To: design team
Subject: kick-off, plug-in tap-off unit for our small busbar trunking

Machine shops that use our trunking want to feed, move and re-feed single machines without rewiring the run. We need a busway tap-off unit: a box that plugs onto an outlet and feeds one machine through a breaker.

**Volume and cost.** 20,000 a year. Works cost at most €15 without the breaker.

**Electrical.** Three phases, neutral and earth; 20 A continuous, 500 V, 50 Hz, 6 kA fault current. Terminals may rise 70 K. Keep 5.5 mm clearance and 8 mm creepage. Earth makes at least 3 mm before the other poles and breaks last.

**Trunking, fixed.**
- The flat casing is 94 mm high. Its edges are free flanges 1 mm thick, with room behind.
- Four bars, 2.5 mm thick at 15 mm pitch, are centred on it with neutral lowest. Their free edges lie 3 mm behind the face. The opening over them is 30 mm wide and ends 39 mm above the middle.
- The earth face looks up, 36.6 mm below the middle, its near edge level with the bars'. Its opening is 12.5 mm wide and 14.5 mm further along the trunking.
- Whatever enters the earth opening frees a shutter, which must happen 5 mm before live contacts arrive. Openings are clear to 25 mm deep.

**Must take.** A three-module DIN-rail breaker, and an M25 gland for cable up to 17 mm.

**Use.** Indoors, up to 40 °C, IP4X when plugged. Electricians wire it on the bench, then fit it by hand without tools, one way round only, on live trunking with the breaker off. Pushing on takes at most 100 N, any handle 30 N. It must not open while plugged, and must survive a short 150 N pull at the gland, away from the trunking.

**Limits.** 150 mm along the trunking without gland, 190 mm across including anything that swings, 125 mm out from the casing; 1 kg with breaker.

The designer's answer:

Directions: x runs along the trunking, y up across it, z towards it. Zero is the floor that carries the contacts, and the casing's face is at z = 13.5.

**1. What the brief loads**
Three things size the unit: 20 A through every joint, 100 N of push shared by five contacts, and the 150 N pull. The gland sits at one end, so that pull levers the whole box off the casing.

**2. Breaker beside the contacts, standing across the trunking**
- The contact field is 56.5 mm long. A breaker lying along the trunking adds 85 mm. That makes 141.5 of the 150 mm allowed, with 8.5 mm left for end walls and the wires at both ends. It loses.
- A breaker in front of the contacts would bury the lead screws.
- Upright beside the contacts, the breaker is 53.4 mm wide. With two 6.2 mm terminals the row is 65.8 mm, on 75 mm of rail. The box comes to 130 × 152 mm.
- All five leads enter the row from above. The lower mouths stay free for the machine's cable.

**3. A moulded box whose gland wall stays with the base**
- A 1 mm steel box of this size has about 94,000 mm² of skin, or 0.74 kg. Breaker, terminals and rail add 0.36 kg, which breaks the 1 kg limit. Steel would also need insulating. We mould the box with 2 mm general walls.
- The base is PA6-GF30 V0, because it carries the latches, rail and contacts. The front cover is PC-ABS V0, a tough grade for the knocked side.
- A gland in the cover would tie the cover to the cable. So its 3 mm wall stands on the base, and the cover has a notch for it. A lip and two ribs in the cover overlap the wall's free edge by up to 3 mm, so the cable cannot bend it out.

**4. Jaws that are their own springs**
- Copper jaws with steel spring clips would add pieces to 80,000 jaws a year. The cost aim decides for one-piece phosphor bronze, 1 mm thick.
- Two leaves of 7 × 1 mm carry 20 A at 1.4 A/mm². The narrowest neck, 6 × 1 mm, sees 3.3 A/mm².
- The free throat is 0.7 mm, so a centred 2.5 mm bar spreads each leaf by 0.9 mm. We estimate 13 N a leaf, to be tested. Bending stress at the back is 13 × 20 / 1.17 = about 220 MPa.
- Each jaw can shift about 0.25 mm sideways between contact plate and base, towards a bar that lies off centre.

**5. Earth first, one way round**
- The earth strip, 8 × 1.5 mm, has its crown 6 mm ahead of the jaw throats. The earth face presses it in by 2 mm, for an estimated 24 N.
- A tongue on the contact plate shields the strip. It stands at one end of the row only, so the unit cannot enter reversed. Its nose is almost 10 mm ahead of the jaw tips and frees the shutter.
- A channel at the other end of the row stands 3.8 mm taller than the jaws and guards them.

**6. Ridges, because 15 mm pitch is tight**
The jaw backs are 12 mm wide, which leaves 3 mm straight across. Ridges 10.4 mm high on the base stand between them and lap into grooves in the contact plate. Inside the box, barriers part the lead screws.

**7. Two turning latches, placed over the live opening**
- Moulded snap hooks would have to flex 5 mm to get behind the flanges. An arm 30 mm long and 3 mm thick then strains 1.5 × 3 × 5 / 30² = 2.5 %, too much for repeated use in glass-filled nylon. Turning hooks need not flex.
- The pivots are at x = −33, close to the middle of the contact plate, so the pull seats the bead round the live opening evenly. The price is leverage about the plate's far edge: 150 × 121.5 / 26.5 / 2 = 344 N a hook. Latches at mid-length would see 153 N but pull off-centre on that bead. The gland is 49.5 mm below the middle: if the far edge bears at mid-height, the lower hook takes 344 + 150 × 49.5 / 89 = 427 N.
- The load acts 12.2 mm from the pivot, so 4.2 N·m reaches the journal. This is 12 mm outside and 7 mm inside, with a section modulus of 150 mm³. Bending gives 28 MPa and tension 5 MPa at 344 N, and a quarter more at 427 N. Acetal yields at about 65 MPa, and it slides well.
- The hooks start 0.3 mm tighter than the flange, which takes up the play.
- A flat steel leaf presses on one of two journal flats, and holds the latch open or shut.

**8. Screws that face the trunking**
Contact plate and rear cover both seat on the casing. The two M4 screws that hold the front cover pass through them from that side, so the casing hides their heads while the unit is plugged.

**How each piece is made**
- **Base:** injection moulding with one slide, for the cable entry. It asks for draft, cored blocks and even walls.
- **Front cover, contact plate, latches:** straight-pull moulds. Their openings lie along the pull, which keeps tools and cycles cheap.
- **Rear cover:** moulded, with one slide for the mouths of its hooks.
- **Jaws and earth strip:** progressive dies, inside bend radii twice the thickness. The strip and the jaw tails are tinned.
- **Detent leaves:** blanked from hard stainless strip along the grain, then tumbled.
- **Bought:** breaker (C20, 6 kA at 500 V), two rail terminals, rail cut to length, screws, nuts, washers, brass inserts, entry plug, 4 mm² lead wire.

**Order of assembly**
1. Heat-set the earth insert in the base and two inserts in the front cover.
2. Put nuts and jaws into the contact plate. Screw the plate to the base, one screw from outside and two from inside.
3. Place the earth strip from inside.
4. Insert the latches, then their leaves, washers and screws.
5. Screw in the rail. Clip on breaker, neutral terminal and earth terminal, and clamp the earth foot.
6. Fit the five leads. The earth lead's screw also fixes the strip.
7. Snap in the entry plug and hook on the rear cover.
8. Close the front cover with two screws from the trunking side.
9. Test continuity, pole order, insulation and fit on a trunking gauge.

**Check against the brief**
- **Along the trunking, 150 mm:** met, 130 mm.
- **Across, 190 mm:** met, 152 mm shut and 173 mm at most while both latches swing.
- **Out from the casing, 125 mm:** met, 111 mm with the toggle in mid-throw.
- **1 kg:** to be weighed; estimate 0.7 to 0.9 kg.
- **Earth 3 mm ahead:** met, 6 mm. **Shutter 5 mm ahead:** met, almost 10 mm. **Depth of 25 mm:** met, the tongue enters 20.5 mm.
- **One way round; closed while plugged; no tools:** met. Turned round, tongue and channel span 32 mm, too wide for the 30 mm opening; the casing hides the cover's screws; the latches turn by hand.
- **Breaker and M25 gland:** met; the entry hole is 25.3 mm, with 36 mm across for gland and nut.
- **20 A with 70 K rise, at 40 °C:** to be tested; we expect about 10 W of loss. In the warm box the breaker carries less: work this out from its maker's table, and change the breaker if it falls below 20 A.
- **6 kA:** breaker ordered for it; the complete unit is to be tested.
- **Clearance 5.5 mm, creepage 8 mm:** to be measured on first parts.
- **Push of 100 N:** to be tested, estimate 70 N. **Handle at 30 N:** to be tested, estimate 20 N.
- **150 N pull:** to be tested; we estimate that a hook yields at about 600 N, against 344 to 427 N.
- **IP4X:** to be tested; the gap round the breaker is 0.5 mm a side.
- **€15:** not costed; to be priced at 20,000 a year before tooling. One-piece jaws, straight-pull moulds and bought rail parts serve it.

**Trade-offs**
- Nothing links the latches to the breaker. A linkage would add pieces, so the electrician must switch off first; the jaws are not made to break load. This stays open: we must ask the buyer if an instruction is enough. If not, a lock must hold the latches while the breaker is on.
- Unplugged, the jaws are dead but bare.
- An open latch stands 9 mm past the rim, so a unit on the bench must be lifted to open the lower one.

design.py (build123d, millimetres) builds the pieces and their assembly, and ends with product, the parts list, where each made piece names the folder of its shop programs.

FILE: design.py
"""Plug-in tap-off unit for busbar trunking: 3L+N+PE, 20 A, up to 500 V.

Pieces are drawn with the mating face up: x along the trunking, y along the row of jaws,
z toward the trunking from the back of the base. Names that end in _Z are levels.
"""
from math import cos, radians, sin, tan

from build123d import *


FACE_Z, EDGE_T = 13.5, 1  # the casing's face, on which plate and rear cover seat, and its edges

ADD, CUT = Mode.ADD, Mode.SUBTRACT
WALL, RIB, PLAY, END_PLAY = 2, 1.4, 0.3, 0.2
DRAFT, FINE = 1, 0.6  # degrees: walls; ribs and bores
INSIDE_R = 0.6
FAR = 90  # beyond every piece

# Base
HALF_X, HALF_Y, SEAM_Z = 62, 73.5, -24.5
RIM_X, RIM_Y, RIM_R, RIM_Z = 65, 76, 3.5, -20
BAND_X, BAND_Y = 63.5, 66.5
BEVEL_Y, BEVEL = 69, 35
DECK_Y, DECK_Z = 44.5, 9
SIDE_RIB_Y, SIDE_RIB_H = 20, 0.6
WELL_X = 9
SEAT_Y, SEAT_Z = 49, 10
GUIDE_X, GUIDE_Y, GUIDE_Z, GUIDE_WALL = (-18, -3), (47, 57), 30.5, 1.8
BUTTRESS_Z, STOP_WALL, STOP_H = 21, 2.6, 3.5
FINGER = [(-SEAT_Y, SEAT_Z), (-SEAT_Y, 15.5), (-51.5, 23), (-55.5, 23), (-55.8, SEAT_Z)]
FINGER_ROOT = 3.6
LUG, LUG_Z = (48.5, 56.5, -55.5, -51.5), 6
LEDGE, LEDGE_Z = (42, 43.5, -60, -52), 1.2
HOOK_SLOT_X, HOOK_SLOT_Y = (29, 51), (-38, -29.5)  # for the hooks of the rear cover
ENTRY_D, ENTRY_Y, ENTRY_Z = 25.3, -49.5, -43  # gland hole M25 to EN 62444, in line with the outgoing cores
ENTRY_HALF, ENTRY_T, ENTRY_R, CHEEK_L = 19.5, 3, 8, 8  # the gland's wall and its cheeks
LEAD_SLOT_X, LEAD_SLOT = -38.5, (25, 10)

# Front cover
COVER_X, COVER_Y, COVER_RIM_Z, FRONT_Z = 62, 72.5, -27.5, -86
SHADOW = 0.6
SPIGOT_H = 2.2
REBATE_Z = SEAM_Z + SPIGOT_H + PLAY
WINDOW, WINDOW_Z = (54.4, 46), -74  # three modules to DIN 43880, which a nose of 60 passes by 4.5
DISH_MARGIN, DISH_DRAFT = 3, 3
LIP_W, LIP_H, LIP_RIB_X, GLAND_ROOM = 21, 3.3, 55.5, 36  # lip and ribs over the gland's wall, clear of an M25 gland
LIP_GROOVE = [(1.35, 0), (1.4, 2.1), (2.3, LIP_H)]  # half of the groove between them, with its lead-in

# Screws and their bosses
COVER_SCREWS = [(-52, -36), (52, 36)]
COVER_SCREW_L, HEAD_BORE, CLEAR_D = 45, 7.8, 4.5
PILLAR_D, PILLAR_CORE, PILLAR_HOLE = 11.5, 7.5, 13
INSERT_D, INSERT_L, FLANGE_D, FLANGE_T, INSERT_BOSS = 5.6, 6, 8, 0.8, 10
TAPPING_D, PILOT_D, BOSS_D, BLIND_Z = 4, 3.4, 8.8, -1.4
LONG_L, SHORT_L, TERMINAL_SCREW_L = 12, 10, 10
SMALL_D, SMALL_L, SMALL_HEAD, SMALL_PILOT, SMALL_BOSS = 2.5, 8, 4.4, 2.1, 6
RING_T, CONICAL_T, WASHER_D, WASHER_T = 0.8, 1, 16, 1.2
NUT_AF, NUT_H, NUT_BOSS = 7, 3.2, 11.6

# Contacts
PITCH, JAW_X = 15, -19.5
POLES = {"L1": 1.5 * PITCH, "L2": 0.5 * PITCH, "L3": -0.5 * PITCH, "N": -1.5 * PITCH}
BARRIERS, RIDGE_X, SPINE_X = [n * PITCH for n in range(-2, 3)], -47, -25
JAW_T, JAW_R, JAW_W, JAW_BACK = 1, 2, 7, 6.7  # the back of each jaw bears on the floor of the well
JAW_LEAF = [(9.4, 112), (12, 102), (3.6, 57)]  # length, heading; the lips catch a bar 1 off centre, and each leaf presses with 13 N
TAIL_X, TAIL_W, STUD_HOLE = -32, 8, 4.3
NECK_W, NECK_L, TOE_L, FLOAT, LIFT = 6, 1.5, 3.5, 0.35, 0.1
EARTH_X, EARTH_Y, EARTH_W, EARTH_T, EARTH_R = -34, -34, 8, 1.5, 3
EARTH_SLOT_Y, EARTH_SCREW_Y, EARTH_Z, EARTH_FOOT = (-37.9, -32), -43, -9, 13.5
# The crown leads the throats of the jaws by 6; the earth face presses it in by 2, against 24 N
EARTH_LEAF = [(EARTH_FOOT, 0), (21.5, 90), (16, 105), (5.2, 55)]

# Contact plate
BEAD_W, BEAD_H = 1.1, 0.8
PLATE_X, PLATE_Y, PLATE_R, PLATE_Z = (-59.5, -3), 42, 6.5, FACE_Z - BEAD_H
UNDER_Z = PLATE_Z - WALL
JAW_SLOT = (JAW_W + 2 * FLOAT, 8.4)
TONGUE_W, TONGUE_Y, TONGUE_Z, CHANNEL_Z = 11.8, (-36, -30), 34, 31.5
NOSE = (1.7, 4.5)  # the tongue's lead-in
PEG_X, PEG_W, PEG_POCKET = -38, 2.4, 4.6
SOCKET, SOCKET_D = (-49, 36.5), 5
KEY_SLOT = (-57.4, -54.6, -26, -18)
RECESS = [(-57, 24), (-52, 24), (-47, 19), (-47, -10), (-43.5, -14), (-48, -17), (-53.5, -16.5), (-57, -10)]
RECESS_DEPTH = 0.6
GUARD_X, GUARD_Y, GUARD_Z = (-34, -7.5), (33.5, 38), 28
CENTRE_SCREW = (-53.5, 0)
PLATE_SCREWS = [(-11, -36.5), (-11, 36.5)]

# Rear cover
REAR_X, REAR_Y = (23.5, 61), 43.5
HOOK_REACH, HOOK_Z = 2.5, DECK_Z - WALL - END_PLAY

# Latches, about their pivots
PIVOT_X, PIVOT_Y, SWING = -33, 56.7, 90
NIP = 0.3  # the hook takes up the play of its journal and draws the unit tight
LATCH_Z = (FACE_Z + EDGE_T - NIP, 21.5)
ARM_L, ARM_IN, HUB = 28.5, -0.5, 8.3
HOOK = [(7.2, -1), (5.3, -14.3), (0, -15.2), (-5.3, -14.3), (-7.2, ARM_IN)]
POCKET_X, POCKET_Y = (1, 4), (-13, -6.5)
GRIP_T, BORE_D, BORE_Z, HUB_R = 2.4, 7, -1, 3
GROOVES, GROOVE_W, GROOVE_DEPTH = (1.5, 3.5, 5.5), 0.8, 0.3
DIMPLE, DIMPLE_D = (-24.5, (ARM_IN + HUB) / 2), 5
ARM_WALL, HUB_CORE, RAMP_H, ROOT_R = 1.6, (5.7, 5.7), 1.5, 0.8
JOURNAL_D, SLEEVE_D, SLEEVE_Z, FLAT = 12, 15.6, -16.6, 4.3
LEAF_SPAN, LEAF_TAB, LEAF_W, LEAF_T, LEAF_STEP = 44, 3, 14, 0.8, 1.5
PRELOAD, LEAD_IN = 0.6, 1.5  # the leaf presses with about 30 N, and the grip moves with up to 20 N
LEAF_Y, JOURNAL_Z = PIVOT_Y + FLAT - PRELOAD, SLEEVE_Z - END_PLAY

# Rail TH35-7.5 to EN 60715 and what clips on it
RAIL_X, RAIL_L, RAIL_Z = 13.5, 75, -11
RAIL_W, RAIL_H, RAIL_TROUGH, RAIL_T, RAIL_R = 35, 7.5, 27, 1, 1
RAIL_SLOT, RAIL_PITCH = (15, 5.3), 25
RAIL_SCREWS = [(-9, 0), (17, 0)]
CRADLE_T, CRADLE_Y, CRADLE_Z, BRACE_Z = 1.6, 15.5, -12.7, -7
ROW_STOP_Y, ROW_STOP_Z = 21, -20
BREAKER_X, MODULE, FOOT_H = 16, 17.8, 5.5
BREAKER = (3 * MODULE, 85, 44, 45, 68)  # width, height, depth of shoulders, height and depth of nose
TERMINAL = (6.2, 47.7, 31.5, 33.4, 42)
TOGGLE_Z, THROW = FOOT_H + BREAKER[4] - 3, 60


def rectangle(x0, x1, y0, y1, mode=ADD):
    """A rectangle of the current sketch, between its edges."""
    with Locations(((x0 + x1) / 2, (y0 + y1) / 2)):
        Rectangle(abs(x1 - x0), abs(y1 - y0), mode=mode)


def draw(sketch, start, end, mode=ADD, draft=DRAFT):
    """Extrudes a sketch so that it narrows from the level start to the level end."""
    solid = extrude(sketch, abs(end - start), taper=draft, mode=Mode.PRIVATE)
    add(Pos(Z=start) * (solid if end > start else solid.mirror(Plane.XY)), mode=mode)


def block(x0, x1, y0, y1, start, end, mode=ADD, draft=DRAFT, r=0):
    """A drafted block or pocket."""
    with BuildSketch() as outline:
        rectangle(x0, x1, y0, y1)
        if r:
            fillet(outline.vertices(), r)
    draw(outline.sketch, start, end, mode, draft)


def boss(places, d, start, end, mode=ADD, draft=FINE):
    """Drafted round bosses or holes."""
    with BuildSketch() as circles:
        with Locations(*places):
            Circle(d / 2)
    draw(circles.sketch, start, end, mode, draft)


def walk(start, legs):
    """The corners of a line given as lengths and headings."""
    corners = [start]
    for length, heading in legs:
        y, z = corners[-1]
        corners.append((y + length * cos(radians(heading)), z + length * sin(radians(heading))))
    return corners


def bent_strip(corners, thickness, radius, width):
    """A strip bent along a centre line in the y-z plane."""
    with BuildSketch(Plane.YZ) as section:
        with BuildLine():
            FilletPolyline(*corners, radius=radius + thickness / 2)
        trace(line_width=thickness)
    extrude(section.sketch, width / 2, both=True)


def both_sides(half):
    return [(-y, z) for y, z in reversed(half)] + half


JAW_LINE = both_sides(walk((JAW_BACK, JAW_T / 2), JAW_LEAF))
EARTH_LINE = walk((-EARTH_FOOT, -EARTH_T / 2), EARTH_LEAF)
RAIL_LINE = both_sides(walk(((RAIL_TROUGH - RAIL_T) / 2, RAIL_T / 2),
                            [(RAIL_H - RAIL_T, 90), ((RAIL_W - RAIL_TROUGH + RAIL_T) / 2, 0)]))


def bevel(side, inset=0):
    """Cuts the bevel between the back of the base and one of its end walls."""
    with Locations(Location((0, side * BEVEL_Y, 0), (-side * BEVEL, 0, 0))), Locations((0, side * 4, 3 - inset)):
        Box(2 * FAR, 9, 6, mode=CUT)


def entry_outline(play=0):
    """The gland's wall as seen along its hole, or with play the notch that it fills in the cover."""
    half, top = ENTRY_HALF + play, ENTRY_Z - ENTRY_HALF - play
    with BuildSketch(Plane.YZ) as outline:
        with Locations((ENTRY_Y, (DECK_Z + top) / 2)):
            Trapezoid(2 * half, DECK_Z - top, 90 - FINE, rotation=180)
        fillet(outline.vertices().group_by(Axis.Y)[0], ENTRY_R + play)
    return outline.sketch


def tub(inset):
    """The solid form of the base: its outside, or with an inset of one wall its inside."""
    with BuildPart() as form:
        x, y = HALF_X - inset, HALF_Y - inset
        block(-x, x, -y, y, SEAM_Z, SEAT_Z - inset)
        block(-FAR, FAR, -DECK_Y - 1, DECK_Y + 1, DECK_Z - inset, SEAT_Z, CUT, 0)
        for side in (1, -1):
            # The back lies low round the deck and each latch seat
            with BuildSketch(Plane.XY.offset(-inset)):
                rectangle(-FAR, FAR, side * (DECK_Y - inset), side * FAR)
                rectangle(-FAR, GUIDE_X[0] + 1 - inset, side * (SEAT_Y + inset), side * (BAND_Y - inset), CUT)
            extrude(amount=SEAT_Z + 1, taper=-DRAFT, mode=CUT)
            bevel(side, inset)
        # Well for the contact plate
        with BuildSketch(Plane.XY.offset(-inset)) as well:
            if inset:
                rectangle(-FAR, WELL_X + inset, -SEAT_Y, SEAT_Y)
            else:
                rectangle(PLATE_X[0] - PLAY, WELL_X, -PLATE_Y - PLAY, PLATE_Y + PLAY)
                fillet(well.vertices().group_by(Axis.X)[0], PLATE_R - 0.5)
        extrude(amount=SEAT_Z, taper=-DRAFT, mode=CUT)
    return form.part


def base_outside():
    """The base before it is hollowed, with all that stands on its outside."""
    with BuildPart() as base:
        add(tub(0))
        block(-RIM_X, RIM_X, -RIM_Y, RIM_Y, SEAM_Z, RIM_Z, r=RIM_R)
        for side in (1, -1):
            # End band, a little wider than the tub
            with BuildPart():
                block(-BAND_X, BAND_X, side * (BAND_Y + 0.5), side * HALF_Y, SEAM_Z, 0)
                bevel(side)
            rib_y = side * SIDE_RIB_Y
            block(-HALF_X - SIDE_RIB_H, -HALF_X + RIB, rib_y - RIB / 2, rib_y + RIB / 2, RIM_Z, DECK_Z, draft=FINE)
            # Hollow guide with a lead-in, its buttress, and the wall that stops the open latch
            (x0, x1), (y0, y1), wall = GUIDE_X, GUIDE_Y, GUIDE_WALL
            block(x0, x1, side * y0, side * BAND_Y, 0, BUTTRESS_Z, draft=FINE)
            block(x0, x1, side * y0, side * y1, 0, GUIDE_Z, draft=FINE)
            block(PIVOT_X + HUB - 0.15, x0 + 1, side * (BAND_Y - STOP_WALL), side * BAND_Y, 0, BUTTRESS_Z, draft=FINE)
            block(x0 + wall, x1 - wall, side * (y0 + wall), side * (y1 - wall), GUIDE_Z, 0, CUT, FINE)
            block(x0 + wall, x1 - wall, side * y1, side * (BAND_Y - wall), BUTTRESS_Z, 0, CUT, FINE)
            with BuildSketch(Plane.YZ.offset(x0)):
                Polygon((side * y0, GUIDE_Z - 4), (side * (y0 + 1), GUIDE_Z), (side * y0, GUIDE_Z), align=None)
            extrude(amount=x1 - x0, dir=(1, 0, 0), mode=CUT)
            # Pivot boss, and the stop of the shut latch
            pivot = [(PIVOT_X, side * PIVOT_Y)]
            boss(pivot, SLEEVE_D + 0.4, 0, LATCH_Z[0] - END_PLAY)
            boss(pivot, JOURNAL_D + 2 * ROOT_R, LATCH_Z[0], LATCH_Z[0] - 1, CUT, 45)
            boss(pivot, JOURNAL_D + PLAY, LATCH_Z[0], -WALL, CUT)
            stop_x, stop_y = PIVOT_X - ARM_L + 0.5, PIVOT_Y + ARM_IN + 0.1
            block(stop_x, stop_x + WALL, side * (stop_y - 5), side * stop_y, SEAT_Z, SEAT_Z + STOP_H, draft=FINE)
        # Guard for the lower latch's grip
        with BuildSketch(Plane.YZ.offset(-FAR)) as finger:
            Polygon(*FINGER, align=None)
        with BuildPart():
            block(-HALF_X + 0.7, -HALF_X + 0.7 + WALL, -BAND_Y, -DECK_Y, SEAT_Z, GUIDE_Z, draft=FINE)
            with BuildSketch(Plane.XZ.offset(DECK_Y)):
                x = -HALF_X + 0.7
                Polygon((x + 1, SEAT_Z), (x + FINGER_ROOT, SEAT_Z), (x + 1, GUIDE_Z), align=None)
            extrude(amount=BAND_Y - DECK_Y)
            extrude(finger.sketch, FAR, dir=(1, 0, 0), mode=Mode.INTERSECT)
        # Ridges part the jaws; the plate's outer screw ends in a blind boss, away from all that is live
        for y in BARRIERS:
            block(RIDGE_X, PLATE_X[1] - WALL - PLAY, y - RIB / 2, y + RIB / 2, 0, UNDER_Z - PLAY, draft=FINE)
        boss([CENTRE_SCREW], SMALL_BOSS, 0, DECK_Z)
        boss([CENTRE_SCREW], SMALL_PILOT, DECK_Z, 1, CUT)
        block(*LUG, 0, LUG_Z)
        block(*LEDGE, 0, LEDGE_Z)
    return base.part


def make_base():
    with BuildPart() as base:
        add(base_outside())
        add(tub(WALL), mode=CUT)
        # Rebate for the cover's spigot
        x, y = COVER_X + PLAY, COVER_Y + PLAY
        block(-x, x, -y, y, SEAM_Z, REBATE_Z, CUT, r=1)
        x = HALF_X - WALL
        with BuildPart():
            block(x, x + ENTRY_T, -FAR, 0, REBATE_Z, ENTRY_Z - ENTRY_HALF, draft=FINE)
            for side, root in ((-1, -WALL), (1, DECK_Z - WALL)):
                y = ENTRY_Y + side * ENTRY_HALF
                block(x - CHEEK_L, x + 1.2, y - side * WALL, y + side, root, ENTRY_Z, draft=FINE)
            extrude(entry_outline(), FAR, dir=(1, 0, 0), mode=Mode.INTERSECT)
            with BuildSketch(Plane.YZ.offset(x)):
                with Locations((ENTRY_Y, ENTRY_Z)):
                    Circle(ENTRY_D / 2)
            extrude(amount=ENTRY_T, mode=CUT)
        # Bosses of the cover screws, on which the inserts' flanges bear; the first is tied to a barrier
        x, y = COVER_SCREWS[0]
        block(x - 3.5, x + 3.5, y, BARRIERS[0], -WALL, EARTH_Z)
        boss(COVER_SCREWS[:1], INSERT_BOSS, -WALL, SEAM_Z)
        boss(COVER_SCREWS[1:], BOSS_D, DECK_Z - WALL, SEAM_Z)
        boss(COVER_SCREWS, CLEAR_D + 0.6, SEAM_Z, DECK_Z, CUT)
        # Latch sleeves, each open toward its detent leaf, and the slotted ribs that carry this
        for side in (1, -1):
            pivot = [(PIVOT_X, side * PIVOT_Y)]
            boss(pivot, SLEEVE_D, SEAT_Z - WALL, SLEEVE_Z)
            block(PIVOT_X - FLAT, PIVOT_X + FLAT, side * PIVOT_Y, side * (BAND_Y - 1), SEAT_Z - WALL, -WALL)
            boss(pivot, JOURNAL_D + PLAY, LATCH_Z[0], -WALL, CUT)
            boss(pivot, JOURNAL_D + PLAY, SLEEVE_Z, -WALL, CUT)
            block(PIVOT_X - HUB, PIVOT_X + HUB, side * (LEAF_Y - 0.8), side * BAND_Y, SLEEVE_Z, -WALL, CUT)
            for end in (1, -1):
                x = PIVOT_X + end * LEAF_SPAN / 2
                root = SEAT_Z - WALL if end < 0 else -WALL
                block(x, x + end * WALL, side * (SEAT_Y + 1), side * (BAND_Y - 1), root, SLEEVE_Z, draft=FINE)
                block(x, x + end * WALL, side * (BAND_Y - RIB), side * BEVEL_Y, -WALL, SLEEVE_Z, draft=FINE)
                block(x - LEAF_TAB, x + LEAF_TAB, side * (LEAF_Y - 1.2), side * (LEAF_Y + LEAF_T),
                      SLEEVE_Z, SLEEVE_Z + LEAF_W - LEAF_STEP, CUT, 0)
        # Rail bosses; the hole of the second runs right through
        boss(RAIL_SCREWS[:1], BOSS_D, -WALL, RAIL_Z)
        boss(RAIL_SCREWS[1:], BOSS_D, DECK_Z - WALL, RAIL_Z)
        # Cradles centre the rail; their braces lie low, so that a breaker can tilt 13 degrees to hook on
        for (x, _), root, reach in zip(RAIL_SCREWS, (-WALL, DECK_Z - WALL), (BARRIERS[-1], DECK_Y - 1)):
            with BuildPart():
                block(x - CRADLE_T / 2, x + CRADLE_T / 2, -reach, reach, root, BRACE_Z, draft=FINE)
                block(x - CRADLE_T / 2, x + CRADLE_T / 2, -CRADLE_Y, CRADLE_Y, root, CRADLE_Z, draft=FINE)
                y = RAIL_TROUGH / 2 + END_PLAY
                block(x - WALL, x + WALL, -y, y, CRADLE_Z, RAIL_Z, CUT)
        # Two ribs stop the breaker in line with the cover's window
        x = BREAKER_X + BREAKER[0] / 2 - END_PLAY
        for y in (ROW_STOP_Y, -ROW_STOP_Y):
            block(x, HALF_X - 1, y - CRADLE_T / 2, y + CRADLE_T / 2, DECK_Z - WALL, ROW_STOP_Z, draft=FINE)
        boss(RAIL_SCREWS[:1], PILOT_D, RAIL_Z, BLIND_Z, CUT, 0)
        boss(RAIL_SCREWS[1:], PILOT_D, RAIL_Z, DECK_Z, CUT)
        # Barriers part the terminals and, with their spine, stiffen the slotted floor
        for y in BARRIERS:
            block(1 - HALF_X, SPINE_X + 1, y - RIB / 2, y + RIB / 2, -WALL, EARTH_Z, draft=FINE)
        block(SPINE_X, SPINE_X + RIB, BARRIERS[0] - 1, SEAT_Y + 1, -WALL, EARTH_Z, draft=FINE)
        # Earth boss and slot; lead slots; holes for the plate's screws
        x0, x1 = EARTH_X - EARTH_W / 2 - PLAY, EARTH_X + EARTH_W / 2 + PLAY
        boss([(EARTH_X, EARTH_SCREW_Y)], INSERT_BOSS, -WALL, EARTH_Z + FLANGE_T)
        block(EARTH_X - RIB, EARTH_X + RIB, EARTH_SCREW_Y, -SEAT_Y - 1, -WALL, EARTH_Z + FLANGE_T)
        boss([(EARTH_X, EARTH_SCREW_Y)], INSERT_D, EARTH_Z, BLIND_Z, CUT, 0)
        block(x0, x1, *EARTH_SLOT_Y, -WALL, 0, CUT, 0)
        with BuildSketch():
            with Locations(*[(LEAD_SLOT_X, y) for y in POLES.values()]):
                SlotOverall(*LEAD_SLOT)
            with Locations(*PLATE_SCREWS):
                Circle(TAPPING_D / 2 + PLAY)
        extrude(amount=-WALL, mode=CUT)
        block(*HOOK_SLOT_X, *HOOK_SLOT_Y, DECK_Z - WALL, DECK_Z, CUT, 0)
    return base.part


def window_block(margin, start, end, draft, r):
    """A pocket round the breaker's window."""
    x, y = (size / 2 + margin for size in WINDOW)
    block(BREAKER_X - x, BREAKER_X + x, -y, y, start, end, CUT, draft, r)


def cover_outside():
    """The front cover before it is hollowed; its screw pillars are cored from the front."""
    with BuildPart() as cover:
        for end in (FRONT_Z, SEAM_Z + SPIGOT_H):
            block(-COVER_X, COVER_X, -COVER_Y, COVER_Y, SEAM_Z, end, r=2.5)
        fillet(cover.edges().group_by(Axis.Z)[0], 1.5)
        # The rim seats on a land, which leaves a shadow line at the seam
        block(-RIM_X, RIM_X, -RIM_Y, RIM_Y, SEAM_Z - SHADOW, COVER_RIM_Z, r=RIM_R)
        block(1 - RIM_X, RIM_X - 1, 1 - RIM_Y, RIM_Y - 1, SEAM_Z - SHADOW, SEAM_Z, r=RIM_R - 1)
        boss(COVER_SCREWS, PILLAR_CORE, FRONT_Z, SEAM_Z - PILLAR_HOLE - WALL, CUT)
        window_block(DISH_MARGIN, FRONT_Z, WINDOW_Z, DISH_DRAFT, DISH_MARGIN)
    return cover.part


def make_front_cover():
    with BuildPart() as cover:
        add(cover_outside())
        with BuildPart(mode=CUT) as room:
            x, y = COVER_X - WALL, COVER_Y - WALL
            block(-x, x, -y, y, SEAM_Z + SPIGOT_H, FRONT_Z + WALL, r=2)
            fillet(room.edges().group_by(Axis.Z)[0], INSIDE_R)
            window_block(DISH_MARGIN + WALL, FRONT_Z, WINDOW_Z + WALL, DISH_DRAFT, DISH_MARGIN + WALL)
            boss(COVER_SCREWS, PILLAR_D, FRONT_Z + WALL, SEAM_Z - FLANGE_T, CUT)
            for side, (x, y) in zip((-1, 1), COVER_SCREWS):  # a rib ties each pillar to its wall
                block(x, side * COVER_X, y - 1.1, y + 1.1, FRONT_Z + WALL, SEAM_Z - PILLAR_HOLE, CUT, FINE)
        boss(COVER_SCREWS, INSERT_D, SEAM_Z, SEAM_Z - FLANGE_T - INSERT_L - 1, CUT, 0)
        boss(COVER_SCREWS, CLEAR_D + 0.2, SEAM_Z, SEAM_Z - PILLAR_HOLE, CUT)
        # Window with a lead-in for the breaker's nose; notch for the gland's wall
        window_block(0, WINDOW_Z, WINDOW_Z + WALL, 0, 0)
        window_block(1, WINDOW_Z + WALL, WINDOW_Z + 1, 45, 0)
        extrude(entry_outline(PLAY), FAR, dir=(1, 0, 0), mode=CUT)
        # A lip outside and two ribs inside hold the free edge of that wall against the cable's pull
        x, top, half = HALF_X - WALL + ENTRY_T / 2, ENTRY_Z - ENTRY_HALF - PLAY, LIP_W / 2
        with BuildPart():
            for end in (top - WALL, top + LIP_H):
                block(x - 1, RIM_X, ENTRY_Y - half, ENTRY_Y + half, top, end)
            for y in (ENTRY_Y - half, ENTRY_Y + half - WALL):
                block(LIP_RIB_X, x - 1, y, y + WALL, FRONT_Z + WALL, top + LIP_H, draft=FINE)
            with BuildSketch(Plane.XZ), Locations((x, top)):
                Polygon(*both_sides(LIP_GROOVE), align=None)
            extrude(amount=FAR, mode=CUT)
            with Locations((x, ENTRY_Y, ENTRY_Z)):
                Cylinder(GLAND_ROOM / 2, FAR, rotation=(0, 90, 0), mode=CUT)
    return cover.part


def plate_outline(inset):
    with BuildSketch() as outline:
        rectangle(PLATE_X[0] + inset, PLATE_X[1] - inset, inset - PLATE_Y, PLATE_Y - inset)
        fillet(outline.vertices().group_by(Axis.X)[0], PLATE_R - inset)
    return outline.sketch


def make_contact_plate():
    x0, x1 = PLATE_X
    tails = [(TAIL_X, y) for y in POLES.values()]
    with BuildPart() as plate:
        # The bead seats on the casing all round the jaws, and the skirt closes the well
        draw(plate_outline(0), DECK_Z, FACE_Z)
        draw(plate_outline(BEAD_W), FACE_Z, PLATE_Z, CUT)
        with BuildSketch(Plane.XY.offset(PLATE_Z - RECESS_DEPTH)) as recess:
            Polygon(*reversed(RECESS), align=None)
            fillet(recess.vertices(), 2)
        extrude(amount=RECESS_DEPTH, mode=CUT)
        draw(plate_outline(WALL), DECK_Z, UNDER_Z, CUT)
        # A shallow channel at the far end of the row stands taller than the jaws, and guards them
        block(*GUARD_X, GUARD_Y[1] - WALL, GUARD_Y[1], PLATE_Z, GUARD_Z, draft=FINE)
        for x, side in zip(GUARD_X, (1, -1)):
            block(x, x + side * WALL, *GUARD_Y, PLATE_Z, GUARD_Z, draft=FINE)
        # Three studs, each in a square pocket, prop the middle of the face on the casing
        for y in BARRIERS[1:-1]:
            a, b = PEG_POCKET / 2, PEG_W / 2
            block(PEG_X - a, PEG_X + a, y - a, y + a, PLATE_Z, PLATE_Z - 1, CUT)
            block(PEG_X - b, PEG_X + b, y - b, y + b, PLATE_Z - 1, FACE_Z, draft=5)
        # The tongue keys the unit and guards the earth contact; its nose leads in, and frees the shutter ahead of the jaws
        half, (lead, rise) = TONGUE_W / 2, NOSE
        block(EARTH_X - half, EARTH_X + half, *TONGUE_Y, PLATE_Z, TONGUE_Z, draft=FINE)
        block(EARTH_X - half, EARTH_X + half, -FAR, EARTH_SLOT_Y[1] + PLAY, TONGUE_Z, CHANNEL_Z, CUT)
        with BuildSketch(Plane.XZ), Locations((EARTH_X, TONGUE_Z)):
            Polygon((half, 0), (half - lead, 0), (half, -rise), align=None)
            Polygon((-half, 0), (-half, -rise), (lead - half, 0), align=None)
        extrude(amount=FAR, mode=CUT)
        half = EARTH_W / 2 + PLAY
        block(EARTH_X - half, EARTH_X + half, *EARTH_SLOT_Y, UNDER_Z, TONGUE_Z, CUT, -FINE)
        # Grooves lap the base's ridges, for 8 mm of creepage; the middle one locates the plate
        for y in BARRIERS[1:-1]:
            half = RIB / 2 + (END_PLAY if y else 0)
            block(SPINE_X, x1 - 1, y - half - 1, y + half + 1, UNDER_Z, DECK_Z)
            block(SPINE_X - 1, x1 - WALL, y - half, y + half, DECK_Z, UNDER_Z, CUT)
        # Each jaw floats, trapped by a fork over its toe and by the pocket of its nut
        x, half = JAW_X + JAW_W / 2 + TOE_L, NECK_W / 2 + FLOAT
        for y in POLES.values():
            block(x - WALL, x, y - half - 1.1, y + half + 1.1, UNDER_Z, END_PLAY, draft=FINE)
            block(x - WALL, x, y - half, y + half, 0, JAW_T + LIFT, CUT)
        boss(tails, NUT_BOSS, UNDER_Z, JAW_T + LIFT, draft=DRAFT)
        boss(tails, NUT_AF - 1, JAW_T, UNDER_Z, CUT)
        with BuildSketch(mode=Mode.PRIVATE) as pockets, Locations(*tails):
            RegularPolygon((NUT_AF + END_PLAY) / 2, 6, major_radius=False)
        draw(pockets.sketch, JAW_T, JAW_T + NUT_H + END_PLAY, CUT, FINE)
        # The end wall and the screw bosses stand on the floor of the well
        block(x1 - WALL, x1, -PLATE_Y, PLATE_Y, DECK_Z, 0)
        boss([SOCKET, COVER_SCREWS[0], *PLATE_SCREWS], BOSS_D, UNDER_Z, 0, draft=DRAFT)
        boss(PLATE_SCREWS, PILOT_D, 0, UNDER_Z, CUT)
        boss([SOCKET], SOCKET_D, 0, UNDER_Z, CUT)
        boss([SOCKET], SOCKET_D, PLATE_Z, UNDER_Z, CUT)
        # Two screw heads lie sunk, each on a pad
        for at, head, hole in ((COVER_SCREWS[0], HEAD_BORE, CLEAR_D), (CENTRE_SCREW, SMALL_HEAD + 0.8, SMALL_D + 0.5)):
            boss([at], head + 3.8, UNDER_Z, DECK_Z)
            boss([at], hole + END_PLAY, 0, UNDER_Z, CUT)
            boss([at], head, UNDER_Z, PLATE_Z, CUT, 0)
        with BuildSketch(Plane.XY.offset(UNDER_Z)):
            rectangle(*KEY_SLOT)
            with Locations(*[(JAW_X, y) for y in POLES.values()]):
                Rectangle(*JAW_SLOT)
        extrude(amount=WALL, mode=CUT)
    return plate.part


def make_rear_cover():
    (x0, x1), (screw_x, screw_y) = REAR_X, COVER_SCREWS[1]
    with BuildPart() as cover:
        # Its bead is the unit's far seat on the casing
        block(x0, x1, -REAR_Y, REAR_Y, DECK_Z, FACE_Z)
        block(x0, x1 - RIB, -REAR_Y, REAR_Y, PLATE_Z, FACE_Z, CUT, 0)
        with BuildSketch(Plane.XY.offset(DECK_Z)):
            rectangle(x0 + WALL, x1 - WALL, WALL - REAR_Y, REAR_Y - WALL)
            rectangle(screw_x - PILLAR_D / 2, x1, screw_y - PILLAR_D / 2, REAR_Y, CUT)
        extrude(amount=UNDER_Z - DECK_Z, mode=CUT)
        fillet(cover.edges().filter_by_position(Axis.Z, UNDER_Z - 0.1, UNDER_Z + 0.1), INSIDE_R)
        boss(COVER_SCREWS[1:], HEAD_BORE, UNDER_Z, PLATE_Z, CUT, 0)
        boss(COVER_SCREWS[1:], CLEAR_D, DECK_Z, UNDER_Z, CUT, 0)
        # Two hooks slide under the edge of a slot in the deck
        edge = HOOK_SLOT_Y[0] + PLAY
        for x in (HOOK_SLOT_X[0] + PLAY, HOOK_SLOT_X[1] - PLAY - RIB):
            block(x, x + RIB, 1 - REAR_Y, edge + 5, UNDER_Z, DECK_Z, draft=FINE)
            block(x, x + RIB, edge - HOOK_REACH, edge + 5, UNDER_Z, HOOK_Z - WALL, draft=FINE)
            block(x, x + RIB, edge - HOOK_REACH, edge, DECK_Z, HOOK_Z, CUT, 0)
    return cover.part


def make_upper_latch():
    back, front = LATCH_Z
    with BuildPart() as latch:
        with BuildSketch(mode=Mode.PRIVATE) as outline:
            Polygon((HUB, 0), (HUB, HUB), (-ARM_L, HUB), (-ARM_L, ARM_IN), *reversed(HOOK), align=None)
            fillet(outline.vertices().sort_by_distance((HUB, HUB))[0], HUB_R)
        draw(outline.sketch, front, SEAT_Z + 0.5, draft=FINE)
        # Only the finger grip keeps the full depth; it has three grooves
        block(GRIP_T - ARM_L, FAR, -FAR, FAR, SEAT_Z, back, CUT)
        for y in GROOVES:
            block(-FAR, GROOVE_DEPTH - ARM_L, y, y + GROOVE_W, front - 1, SEAT_Z, CUT, -FINE)
        boss([DIMPLE], DIMPLE_D, front, front - GROOVE_DEPTH, CUT)
        # The long arm and the hub are cored from behind
        with BuildSketch(Plane.XY.offset(back)):
            rectangle(GRIP_T + 1 - ARM_L, -FLAT, ARM_IN + ARM_WALL, HUB - ARM_WALL)
            Circle(JOURNAL_D / 2 + 1, mode=CUT)
            with Locations(HUB_CORE):
                Circle(1.1)
        extrude(amount=front - back - GRIP_T, taper=DRAFT, mode=CUT)
        for side in (1, -1):
            block(side * POCKET_X[0], side * POCKET_X[1], *POCKET_Y, front, back + WALL, CUT)
        # Ramp that draws the unit onto the trunking's edge
        with BuildSketch(Plane.XZ.offset(HUB)):
            Polygon((1, back), (HUB, back), (HUB, back + RAMP_H), align=None)
        extrude(amount=HUB, mode=CUT)
        # Journal with a detent flat for each end of the swing
        boss([(0, 0)], JOURNAL_D, back, JOURNAL_Z)
        fillet(latch.edges().sort_by_distance((0, 0, back)).filter_by(GeomType.CIRCLE)[0], ROOT_R)
        with BuildSketch(Plane.XY.offset(JOURNAL_Z)):
            rectangle(-HUB, HUB, FLAT, HUB)
            rectangle(-HUB, -FLAT, -HUB, HUB)
        extrude(amount=LEAF_W + 1, taper=FINE, mode=CUT)
        with BuildSketch(Plane.YZ):  # lead-in for the leaf
            Polygon((FLAT - PRELOAD, JOURNAL_Z), (FLAT + PRELOAD, JOURNAL_Z), (FLAT + PRELOAD, JOURNAL_Z + 2 * LEAD_IN), align=None)
        extrude(amount=HUB, both=True, mode=CUT)
        boss([(0, 0)], BORE_D, front, BORE_Z, CUT)
        boss([(0, 0)], PILOT_D, JOURNAL_Z, BORE_Z - WALL, CUT)
    return latch.part


def make_lower_latch():
    return mirror(make_upper_latch(), Plane.XZ)


def make_jaw():
    x = TAIL_X - JAW_X
    with BuildPart() as jaw:
        bent_strip(JAW_LINE, JAW_T, JAW_R, JAW_W)
        # Tinned tail for the lead's ring, a short neck that clears the bends, and a toe
        with BuildSketch() as tail:
            rectangle(x - TAIL_W / 2, -JAW_W / 2 - NECK_L, -TAIL_W / 2, TAIL_W / 2)
            fillet(tail.vertices(), JAW_T / 2)
            rectangle(x, JAW_W / 2 + TOE_L, -NECK_W / 2, NECK_W / 2)
        extrude(amount=JAW_T)
        boss([(x, 0)], STUD_HOLE, 0, JAW_T, CUT, 0)
    return jaw.part


def make_earth_contact():
    with BuildPart() as contact:
        bent_strip(EARTH_LINE, EARTH_T, EARTH_R, EARTH_W)
        boss([(0, EARTH_SCREW_Y - EARTH_Y)], STUD_HOLE, 0, -EARTH_T, CUT, 0)
    return contact.part


def make_detent_leaf():
    # Flat as blanked; its tabs rock freely on the ribs as the journal bows it, to 1000 MPa at most
    with BuildPart() as leaf:
        with BuildSketch() as outline:
            rectangle(PLAY - LEAF_SPAN / 2, LEAF_SPAN / 2 - PLAY, 0, LEAF_W)
            rectangle(-LEAF_SPAN / 2 - LEAF_TAB, LEAF_SPAN / 2 + LEAF_TAB, 0, LEAF_W - LEAF_STEP)
            fillet(outline.vertices(), LEAF_T / 2)
        extrude(amount=LEAF_T)
    return leaf.part


# Bought parts

def make_rail():
    with BuildPart() as rail:
        bent_strip(RAIL_LINE, RAIL_T, RAIL_R, RAIL_L)
        with BuildSketch():
            with GridLocations(RAIL_PITCH, 0, 3, 1):
                SlotOverall(*RAIL_SLOT)
        extrude(amount=RAIL_T, mode=CUT)
    return rail.part


def mouth_z(size):
    """The middle of a rail device's terminal mouths, above its back."""
    return FOOT_H + 0.55 * size[2]


def make_rail_device(size, poles):
    """A breaker or terminal with a DIN foot."""
    # Only the housing: its catch, clamps and current path are inside
    width, height, shoulder, nose, depth = size
    x = width / 2
    with BuildPart() as device:
        block(-x, x, -height / 2, height / 2, 0, FOOT_H + shoulder, draft=0)
        block(-x, x, -nose / 2, nose / 2, 0, FOOT_H + depth, draft=0)
        block(-x, x, -16, 16, 0, FOOT_H, CUT, 0)
        block(-x, x, -17.6, 17.6, FOOT_H - 1.2, FOOT_H, CUT, 0)
        pitch = width / poles
        with Locations((0, 0, mouth_z(size))), GridLocations(pitch, height, poles, 2):
            Box(max(pitch / 2, 4.6), 16, 8, mode=CUT)
        with Locations((0, 0, FOOT_H + shoulder)), GridLocations(pitch, height - pitch, poles, 2):
            Cylinder(pitch / 4.5, 6, mode=CUT)
        if poles > 1:
            with Locations((0, 0, TOGGLE_Z)):
                Cylinder(7, width - 4, rotation=(0, 90, 0), mode=CUT)
                Cylinder(1.5, width - 1, rotation=(0, 90, 0), mode=CUT)
    return device.part


def make_toggle():
    with BuildPart() as toggle:
        Cylinder(6.8, BREAKER[0] - 4.4, rotation=(0, 90, 0))
        Cylinder(1.4, BREAKER[0] - 1.4, rotation=(0, 90, 0))
        Box(BREAKER[0] - 4.4, 5, 14, align=(Align.CENTER, Align.CENTER, Align.MIN))
    return toggle.part


def make_screw(d, length, head_d, head_h, slotted=False):
    with BuildPart() as screw:
        boss([(0, 0)], head_d, 0, head_h, draft=0)
        fillet(screw.edges().sort_by(Axis.Z)[-1], 0.5 if slotted else head_h / 2)
        boss([(0, 0)], d, 0, -length, draft=0)
        with Locations((0, 0, head_h)):
            Box(0.3 * d, head_d if slotted else 1.1 * d, 0.6 * d, mode=CUT)
            if not slotted:
                Box(1.1 * d, 0.3 * d, 0.6 * d, mode=CUT)
    return screw.part


def make_washer(outside, thickness):
    # A conical washer is drawn pressed flat
    with BuildPart() as washer:
        boss([(0, 0)], outside, 0, thickness, draft=0)
        boss([(0, 0)], STUD_HOLE, 0, thickness, CUT, 0)
    return washer.part


def make_insert():
    # Its shank is knurled to 6.3 and melts its way into the hole
    with BuildPart() as insert:
        boss([(0, 0)], FLANGE_D, 0, -FLANGE_T, draft=0)
        boss([(0, 0)], INSERT_D, 0, -FLANGE_T - INSERT_L, draft=0)
        Hole(2)
    return insert.part


def make_nut():
    with BuildPart() as nut:
        with BuildSketch():
            RegularPolygon(NUT_AF / 2, 6, major_radius=False)
        extrude(amount=NUT_H)
        Hole(2)
    return nut.part


def make_entry_plug():
    with BuildPart() as plug:
        with BuildSketch(Plane.XZ):
            Polygon((0, 0), (11.2, 0), (11.2, -9.5), (11.95, -9.5), (12.95, -3.8), (12.45, -2.2), (12.45, 0),
                    (15, 0), (15, 1.2), (0, 1.5), align=None)
        revolve(axis=Axis.Z)
        with Locations((0, 0, -5.3)), PolarLocations(12.5, 6):
            Box(10, 2.3, 9, mode=CUT)
    return plug.part


POSE = Location((0, 0, RIM_Y), (90, 0, 0))
INWARD = (0, 180, 0)


def place(x=0, y=0, z=0, turn=(0, 0, 0)):
    return POSE * Location((x, y, z), turn)


def point(x, y, z):
    return [x, -z, RIM_Y + y]


def copies(name, *numbers):
    return [f"{name}-{n}" for n in numbers]


if __name__ == "__main__":
    jaw, leaf, terminal = make_jaw(), make_detent_leaf(), make_rail_device(TERMINAL, 1)
    insert, nut = make_insert(), make_nut()
    conical_washer, latch_washer = make_washer(9, CONICAL_T), make_washer(WASHER_D, WASHER_T)
    long_screw, short_screw = make_screw(TAPPING_D, LONG_L, 8, 2.5), make_screw(TAPPING_D, SHORT_L, 8, 2.5)
    terminal_screw, cover_screw = make_screw(4, TERMINAL_SCREW_L, 8, 3.1), make_screw(4, COVER_SCREW_L, 7, 2.6, slotted=True)

    studs = [(TAIL_X, y, 0) for y in POLES.values()] + [(EARTH_X, EARTH_SCREW_Y, EARTH_Z - EARTH_T)]
    device_z = RAIL_Z - RAIL_H + FOOT_H
    neutral_x = BREAKER_X - (BREAKER[0] + TERMINAL[0]) / 2
    earth_x = neutral_x - TERMINAL[0]
    entry_x = HALF_X - WALL + ENTRY_T - (REBATE_Z - ENTRY_Z) * tan(radians(FINE))

    assembly = Compound(children=[
        place() * make_base(),  # Base-1
        place() * make_front_cover(),  # Front cover-1
        place() * make_contact_plate(),  # Contact plate-1
        place() * make_rear_cover(),  # Rear cover-1
        place(PIVOT_X, PIVOT_Y) * make_upper_latch(),  # Upper latch-1
        place(PIVOT_X, -PIVOT_Y) * make_lower_latch(),  # Lower latch-1
        *[place(PIVOT_X, y, SLEEVE_Z, (90, 0, 0)) * leaf for y in (LEAF_Y + LEAF_T, -LEAF_Y)],  # Detent leaf
        *[place(PIVOT_X, y, JOURNAL_Z, INWARD) * latch_washer for y in (PIVOT_Y, -PIVOT_Y)],  # Latch washer
        *[place(PIVOT_X, y, JOURNAL_Z - WASHER_T, INWARD) * long_screw for y in (PIVOT_Y, -PIVOT_Y)],  # Long screw
        place(*CENTRE_SCREW, UNDER_Z) * make_screw(SMALL_D, SMALL_L, SMALL_HEAD, 1.8),  # Small screw-1
        *[place(*at, -WALL, INWARD) * short_screw for at in PLATE_SCREWS],  # Short screw
        *[place(*at, RAIL_Z - RAIL_T, INWARD) * short_screw for at in RAIL_SCREWS],  # Short screw
        *[place(JAW_X, y) * jaw for y in POLES.values()],  # Jaw
        place(EARTH_X, EARTH_Y, EARTH_Z) * make_earth_contact(),  # Earth contact-1
        *[place(TAIL_X, y, JAW_T) * nut for y in POLES.values()],  # Terminal nut
        place(EARTH_X, EARTH_SCREW_Y, EARTH_Z, INWARD) * insert,  # Insert-1
        *[place(*at, SEAM_Z) * insert for at in COVER_SCREWS],  # Insert
        *[place(x, y, z - RING_T, INWARD) * conical_washer for x, y, z in studs],  # Conical washer
        *[place(x, y, z - RING_T - CONICAL_T, INWARD) * terminal_screw for x, y, z in studs],  # Terminal screw
        place(RAIL_X, 0, RAIL_Z, INWARD) * make_rail(),  # Rail-1
        place(BREAKER_X, 0, device_z, INWARD) * make_rail_device(BREAKER, 3),  # Breaker-1
        place(BREAKER_X, 0, device_z - TOGGLE_Z, (180 + THROW / 2, 0, 0)) * make_toggle(),  # Breaker toggle-1
        place(neutral_x, 0, device_z, INWARD) * terminal,  # Neutral terminal-1
        place(earth_x, 0, device_z, INWARD) * terminal,  # Earth terminal-1
        place(entry_x, ENTRY_Y, ENTRY_Z, (0, 90 + FINE, 0)) * make_entry_plug(),  # Entry plug-1
        *[place(*at, UNDER_Z) * cover_screw for at in COVER_SCREWS],  # Cover screw
    ])

    BACK, FRONT = [0, -1, 0], [0, 1, 0]
    device = {"material": "PA6-GF30 V0", "finish": "light grey plastic"}  # the housings; metal inside
    breaker = {**device, "bought": "circuit breaker 3-pole C20, 6 kA at 500 V to IEC 60947-2"}

    # Five leads of 4 mm2, each from a bare ring (DIN 46234 4-6) on its contact to a ferrule in its terminal.
    # All feed from above, which leaves the five lower mouths and the room along them to the outgoing cable
    AMPS, UP = 20, [0, 0, 1]
    pole_z, block_z = device_z - mouth_z(BREAKER), device_z - mouth_z(TERMINAL)
    pole_y, block_y = BREAKER[1] / 2, TERMINAL[1] / 2
    leads = {  # colour, length, terminal, its mouth, the points that the lead is led along
        "L1": ("brown", 120, "Breaker-1", (BREAKER_X - MODULE, pole_y, pole_z), [(-54, 24, -14), (-46, 44, -32), (-18, 59, -41)]),
        "L2": ("black", 165, "Breaker-1", (BREAKER_X, pole_y, pole_z), [(-54, 8, -14), (-53, 26, -41), (-32, 57, -48), (0, 62, -48)]),
        "L3": ("grey", 210, "Breaker-1", (BREAKER_X + MODULE, pole_y, pole_z), [(-54, -7, -14), (-53, 14, -48), (-32, 56, -56), (16, 62, -54)]),
        "N": ("blue", 145, "Neutral terminal-1", (neutral_x, block_y, block_z), [(-54, -22, -14), (-45, -5, -38), (-42, 28, -42), (-27, 45, -39)]),
        "PE": ("green-yellow", 165, "Earth terminal-1", (earth_x, block_y, block_z),
               [(-56, -47, -24), (-47, -49, -39), (-37, -30, -44), (-38, 0, -48), (-38, 26, -50), (-29, 40, -43)]),
    }
    contacts = [*copies("Jaw", 1, 2, 3, 4), "Earth contact-1"]
    harness = {"name": "Leads", "after": "Earth terminal-1", "ends": {}, "runs": [], "wires": []}
    for (net, (colour, length, unit, mouth, way)), contact, stud in zip(leads.items(), contacts, studs):
        ring, ferrule = f"{net} ring", f"{net} ferrule"
        harness["ends"][ring] = {"on": contact, "by": "ring M4", "at": point(*stud), "row": FRONT,
                                 "out": [-1, 0, -0.18] if net == "PE" else [-1, 0, 0]}
        harness["ends"][ferrule] = {"on": unit, "by": "ferrule", "at": point(*mouth), "out": UP}
        harness["runs"].append([ring, length, *[point(*p) for p in way], ferrule])
        harness["wires"].append([net, f"{ring}.1", f"{ferrule}.1", f"4 mm2 {colour} 600 V", 0 if net == "PE" else AMPS])

    # A short pull of 150 N at the gland levers the unit about the far edge of its plate, against the two hooks
    hook_load = round(150 * (HALF_X - PLATE_X[0]) / (PIVOT_X - PLATE_X[0]) / 2)

    product = {
        "name": "Busway tap-off unit 3L+N+PE",
        "yearly": 20000,
        "pieces": {
            "Base": {"folder": "base", "material": "PA6-GF30 V0", "finish": "black plastic"},
            "Front cover": {"folder": "front_cover", "material": "PC-ABS V0", "finish": "#343635 plastic"},
            "Contact plate": {"folder": "contact_plate", "material": "PA6-GF30 V0", "finish": "black plastic"},
            "Rear cover": {"folder": "rear_cover", "material": "PA6-GF30 V0", "finish": "black plastic"},
            "Upper latch": {"folder": "upper_latch", "material": "acetal (POM)", "finish": "#e6e8d8 plastic"},
            "Lower latch": {"folder": "lower_latch", "material": "acetal (POM)", "finish": "#e6e8d8 plastic"},
            "Detent leaf": {"folder": "detent_leaf", "material": "stainless spring steel 301", "finish": "stainless steel", "flexible": True},
            "Jaw": {"folder": "jaw", "material": "phosphor bronze", "finish": "#c9ad6a bronze"},
            "Earth contact": {"folder": "earth_contact", "material": "phosphor bronze", "finish": "tin"},
            "Rail": {"bought": f"slotted DIN rail TH35-7.5 to EN 60715, cut to {RAIL_L}", "material": "galvanised steel DX51D",
                     "finish": "zinc steel", "grams": 25},
            "Breaker": {**breaker, "grams": 300},
            "Breaker toggle": {**breaker, "finish": "black plastic", "grams": 8},
            "Neutral terminal": {**device, "bought": "rail terminal 4 mm2 32 A", "finish": "blue plastic", "grams": 9},
            "Earth terminal": {**device, "bought": "rail earth terminal 4 mm2 with screw-clamped foot", "finish": "green plastic", "grams": 18},
            # The installer changes the plug for an M25 gland that grips the outgoing cable
            "Entry plug": {"bought": "hole plug 25 mm, flat head 30, panel 0.8 to 3.2", "material": "pa66", "finish": "black plastic", "grams": 2},
            "Cover screw": {"bought": "slotted cheese head screw ISO 1207 M4x45, yellow zinc", "material": "steel",
                            "finish": "#cdb86a zinc steel", "grams": 4.5,
                            "threads": [{"male": True, "d": 4, "pitch": 0.7, "from": [0, 0, 0], "to": [0, 0, -COVER_SCREW_L]}]},
            "Terminal screw": {"bought": f"ISO7045 M4x{TERMINAL_SCREW_L}"},
            "Terminal nut": {"bought": "ISO4032 M4"},
            **{name: {"bought": f"thread-forming screw for plastics {d}x{length}, pan head, blunt end",
                      "material": "steel", "finish": "zinc steel", "grams": grams,
                      "threads": [{"male": True, "d": d, "pitch": -pitch, "from": [0, 0, 0], "to": [0, 0, -length]}]}
               for name, d, length, pitch, grams in (("Long screw", TAPPING_D, LONG_L, 1.8, 1.5),
                                                     ("Short screw", TAPPING_D, SHORT_L, 1.8, 1.4),
                                                     ("Small screw", SMALL_D, SMALL_L, 1.1, 0.4))},
            "Insert": {"bought": f"flanged heat-set insert M4x{INSERT_L}, flange {FLANGE_D} x {FLANGE_T}, for hole {INSERT_D}",
                       "material": "brass", "finish": "brass", "grams": 0.9,
                       "threads": [{"male": False, "d": 4, "pitch": 0.7, "from": [0, 0, 0], "to": [0, 0, -FLANGE_T - INSERT_L]}]},
            "Conical washer": {"bought": "conical spring washer M4, DIN 6796, 4.3 x 9 x 1", "material": "spring steel", "finish": "zinc steel", "grams": 0.4},
            "Latch washer": {"bought": "large or penny washer M4, 16 x 1.2, zinc steel", "material": "steel", "finish": "zinc steel", "grams": 1.8},
        },
        "bodies": {
            "box": ["Base-1"],
            "upper latch": ["Upper latch-1", "Latch washer-1", "Long screw-1"],
            "lower latch": ["Lower latch-1", "Latch washer-2", "Long screw-2"],
            "toggle": ["Breaker toggle-1"],
        },
        "joins": [
            # The inserts are pressed in hot, and the plastic sets in their knurls
            ["Insert-1", "Base-1", "press"],
            *[[name, "Front cover-1", "press"] for name in copies("Insert", 2, 3)],
            # The earth terminal's own screw then clamps its foot: it earths the rail and keeps the row at its stop
            *[[f"{name}-1", "Rail-1", "snap"] for name in ("Breaker", "Neutral terminal", "Earth terminal")],
            ["Entry plug-1", "Base-1", "snap"],
        ],
        "joints": [
            {"name": "upper latch", "type": "hinge", "on": "box", "moves": "upper latch", "at": point(PIVOT_X, PIVOT_Y, SEAT_Z),
             "axis": FRONT, "range": [0, SWING], "holds_by": ["Detent leaf-1", "Upper latch-1"]},
            # This arm swings out past the rim, so a unit that stands on a bench is picked up first
            {"name": "lower latch", "type": "hinge", "on": "box", "moves": "lower latch", "at": point(PIVOT_X, -PIVOT_Y, SEAT_Z),
             "axis": BACK, "range": [0, SWING], "holds_by": ["Detent leaf-2", "Lower latch-1"], "lifted": True},
            {"name": "breaker", "type": "hinge", "on": "box", "moves": "toggle", "at": point(BREAKER_X, 0, device_z - TOGGLE_Z),
             "axis": [-1, 0, 0], "range": [0, THROW], "holds_by": ["Breaker-1", "Breaker toggle-1"]},
        ],
        "stops": [{"joint": name.lower(), "at": end, "between": [f"{name}-1", "Base-1"]}
                  for name in ("Upper latch", "Lower latch") for end in (0, SWING)],
        "bends": [["Detent leaf-1", "Upper latch-1"], ["Detent leaf-2", "Lower latch-1"]],
        "order": [
            {"put": ["Base-1"]},
            {"put": ["Insert-1"], "from": FRONT, "travel": 30},
            {"group": "contacts", "steps": [
                {"put": ["Contact plate-1"]},
                {"put": copies("Terminal nut", 1, 2, 3, 4), "from": FRONT, "travel": 15},
                {"put": copies("Jaw", 1, 2, 3, 4), "from": FRONT, "travel": 30}]},
            {"put": ["@contacts"], "from": BACK, "travel": 40},
            {"put": ["Small screw-1"], "from": BACK, "travel": 30},
            {"put": copies("Short screw", 1, 2), "from": FRONT, "travel": 40},
            {"put": ["Earth contact-1"], "path": [[0, 0, 1], [0, 65, 0]]},
            {"put": ["Upper latch-1", "Lower latch-1"], "from": BACK, "travel": 50},
            {"put": copies("Detent leaf", 1, 2), "from": FRONT, "travel": 30},
            {"put": copies("Latch washer", 1, 2), "from": FRONT, "travel": 30},
            {"put": copies("Long screw", 1, 2), "from": FRONT, "travel": 35},
            {"put": ["Rail-1"], "from": FRONT, "travel": 30},
            {"put": copies("Short screw", 3, 4), "from": FRONT, "travel": 30},
            *[{"put": names, "from": FRONT, "travel": 90}
              for names in (["Breaker-1", "Breaker toggle-1"], ["Neutral terminal-1"], ["Earth terminal-1"])],
            {"put": copies("Conical washer", 1, 2, 3, 4, 5), "from": FRONT, "travel": 100},
            {"put": copies("Terminal screw", 1, 2, 3, 4, 5), "from": FRONT, "travel": 110},
            {"put": ["Entry plug-1"], "from": [1, 0, 0], "travel": 20},
            {"put": ["Rear cover-1"], "path": [[0, 0, HOOK_REACH], [0, -35, 0]]},
            {"group": "cover", "steps": [
                {"put": ["Front cover-1"]},
                {"put": copies("Insert", 2, 3), "from": BACK, "travel": 15}]},
            {"put": ["@cover"], "from": FRONT, "travel": 80},
            {"put": copies("Cover screw", 1, 2), "from": BACK, "travel": 75},
        ],
        "show": [
            {"move": {"breaker": THROW}, "seconds": 0.7},
            {"move": {"upper latch": SWING, "lower latch": SWING}, "seconds": 2.2},
            {"move": {"upper latch": 0, "lower latch": 0}, "seconds": 2.2},
            {"move": {"breaker": 0}, "seconds": 0.7},
        ],
        "harnesses": [harness],
        "spec": {
            # IP40 holds with the plate's bead seated on the casing; unplugged, the jaws are bare and dead
            "volts": 500, "amps": AMPS, "hz": 50, "ka": 6, "watts_lost": 10, "ip": 40,
            "mates": [["Rail-1", "DIN rail"], ["Breaker-1", "DIN foot"],
                      ["Base-1", "gland hole M25", point(entry_x, ENTRY_Y, ENTRY_Z), [1, 0, 0]]],
            # Both latches must be opened, and the bars stay live. As on other small units, the fitter switches off first:
            # the only interlock is that the cover's screws face the trunking
            "swap": {"pull": FRONT, "grip": "Front cover-1", "release": "upper latch", "live": True, "tools": False},
            "loads": [{"on": f"{name} latch-1", "newtons": hook_load, "way": BACK, "at": point(PIVOT_X, side * DECK_Y, LATCH_Z[0])}
                      for name, side in (("Upper", 1), ("Lower", -1))],
        },
        "stands": False,
        "mounted": ["Base-1"],  # its guides carry the weight, and the two latch hooks keep it on
        "part_of": "busbar trunking",
    }
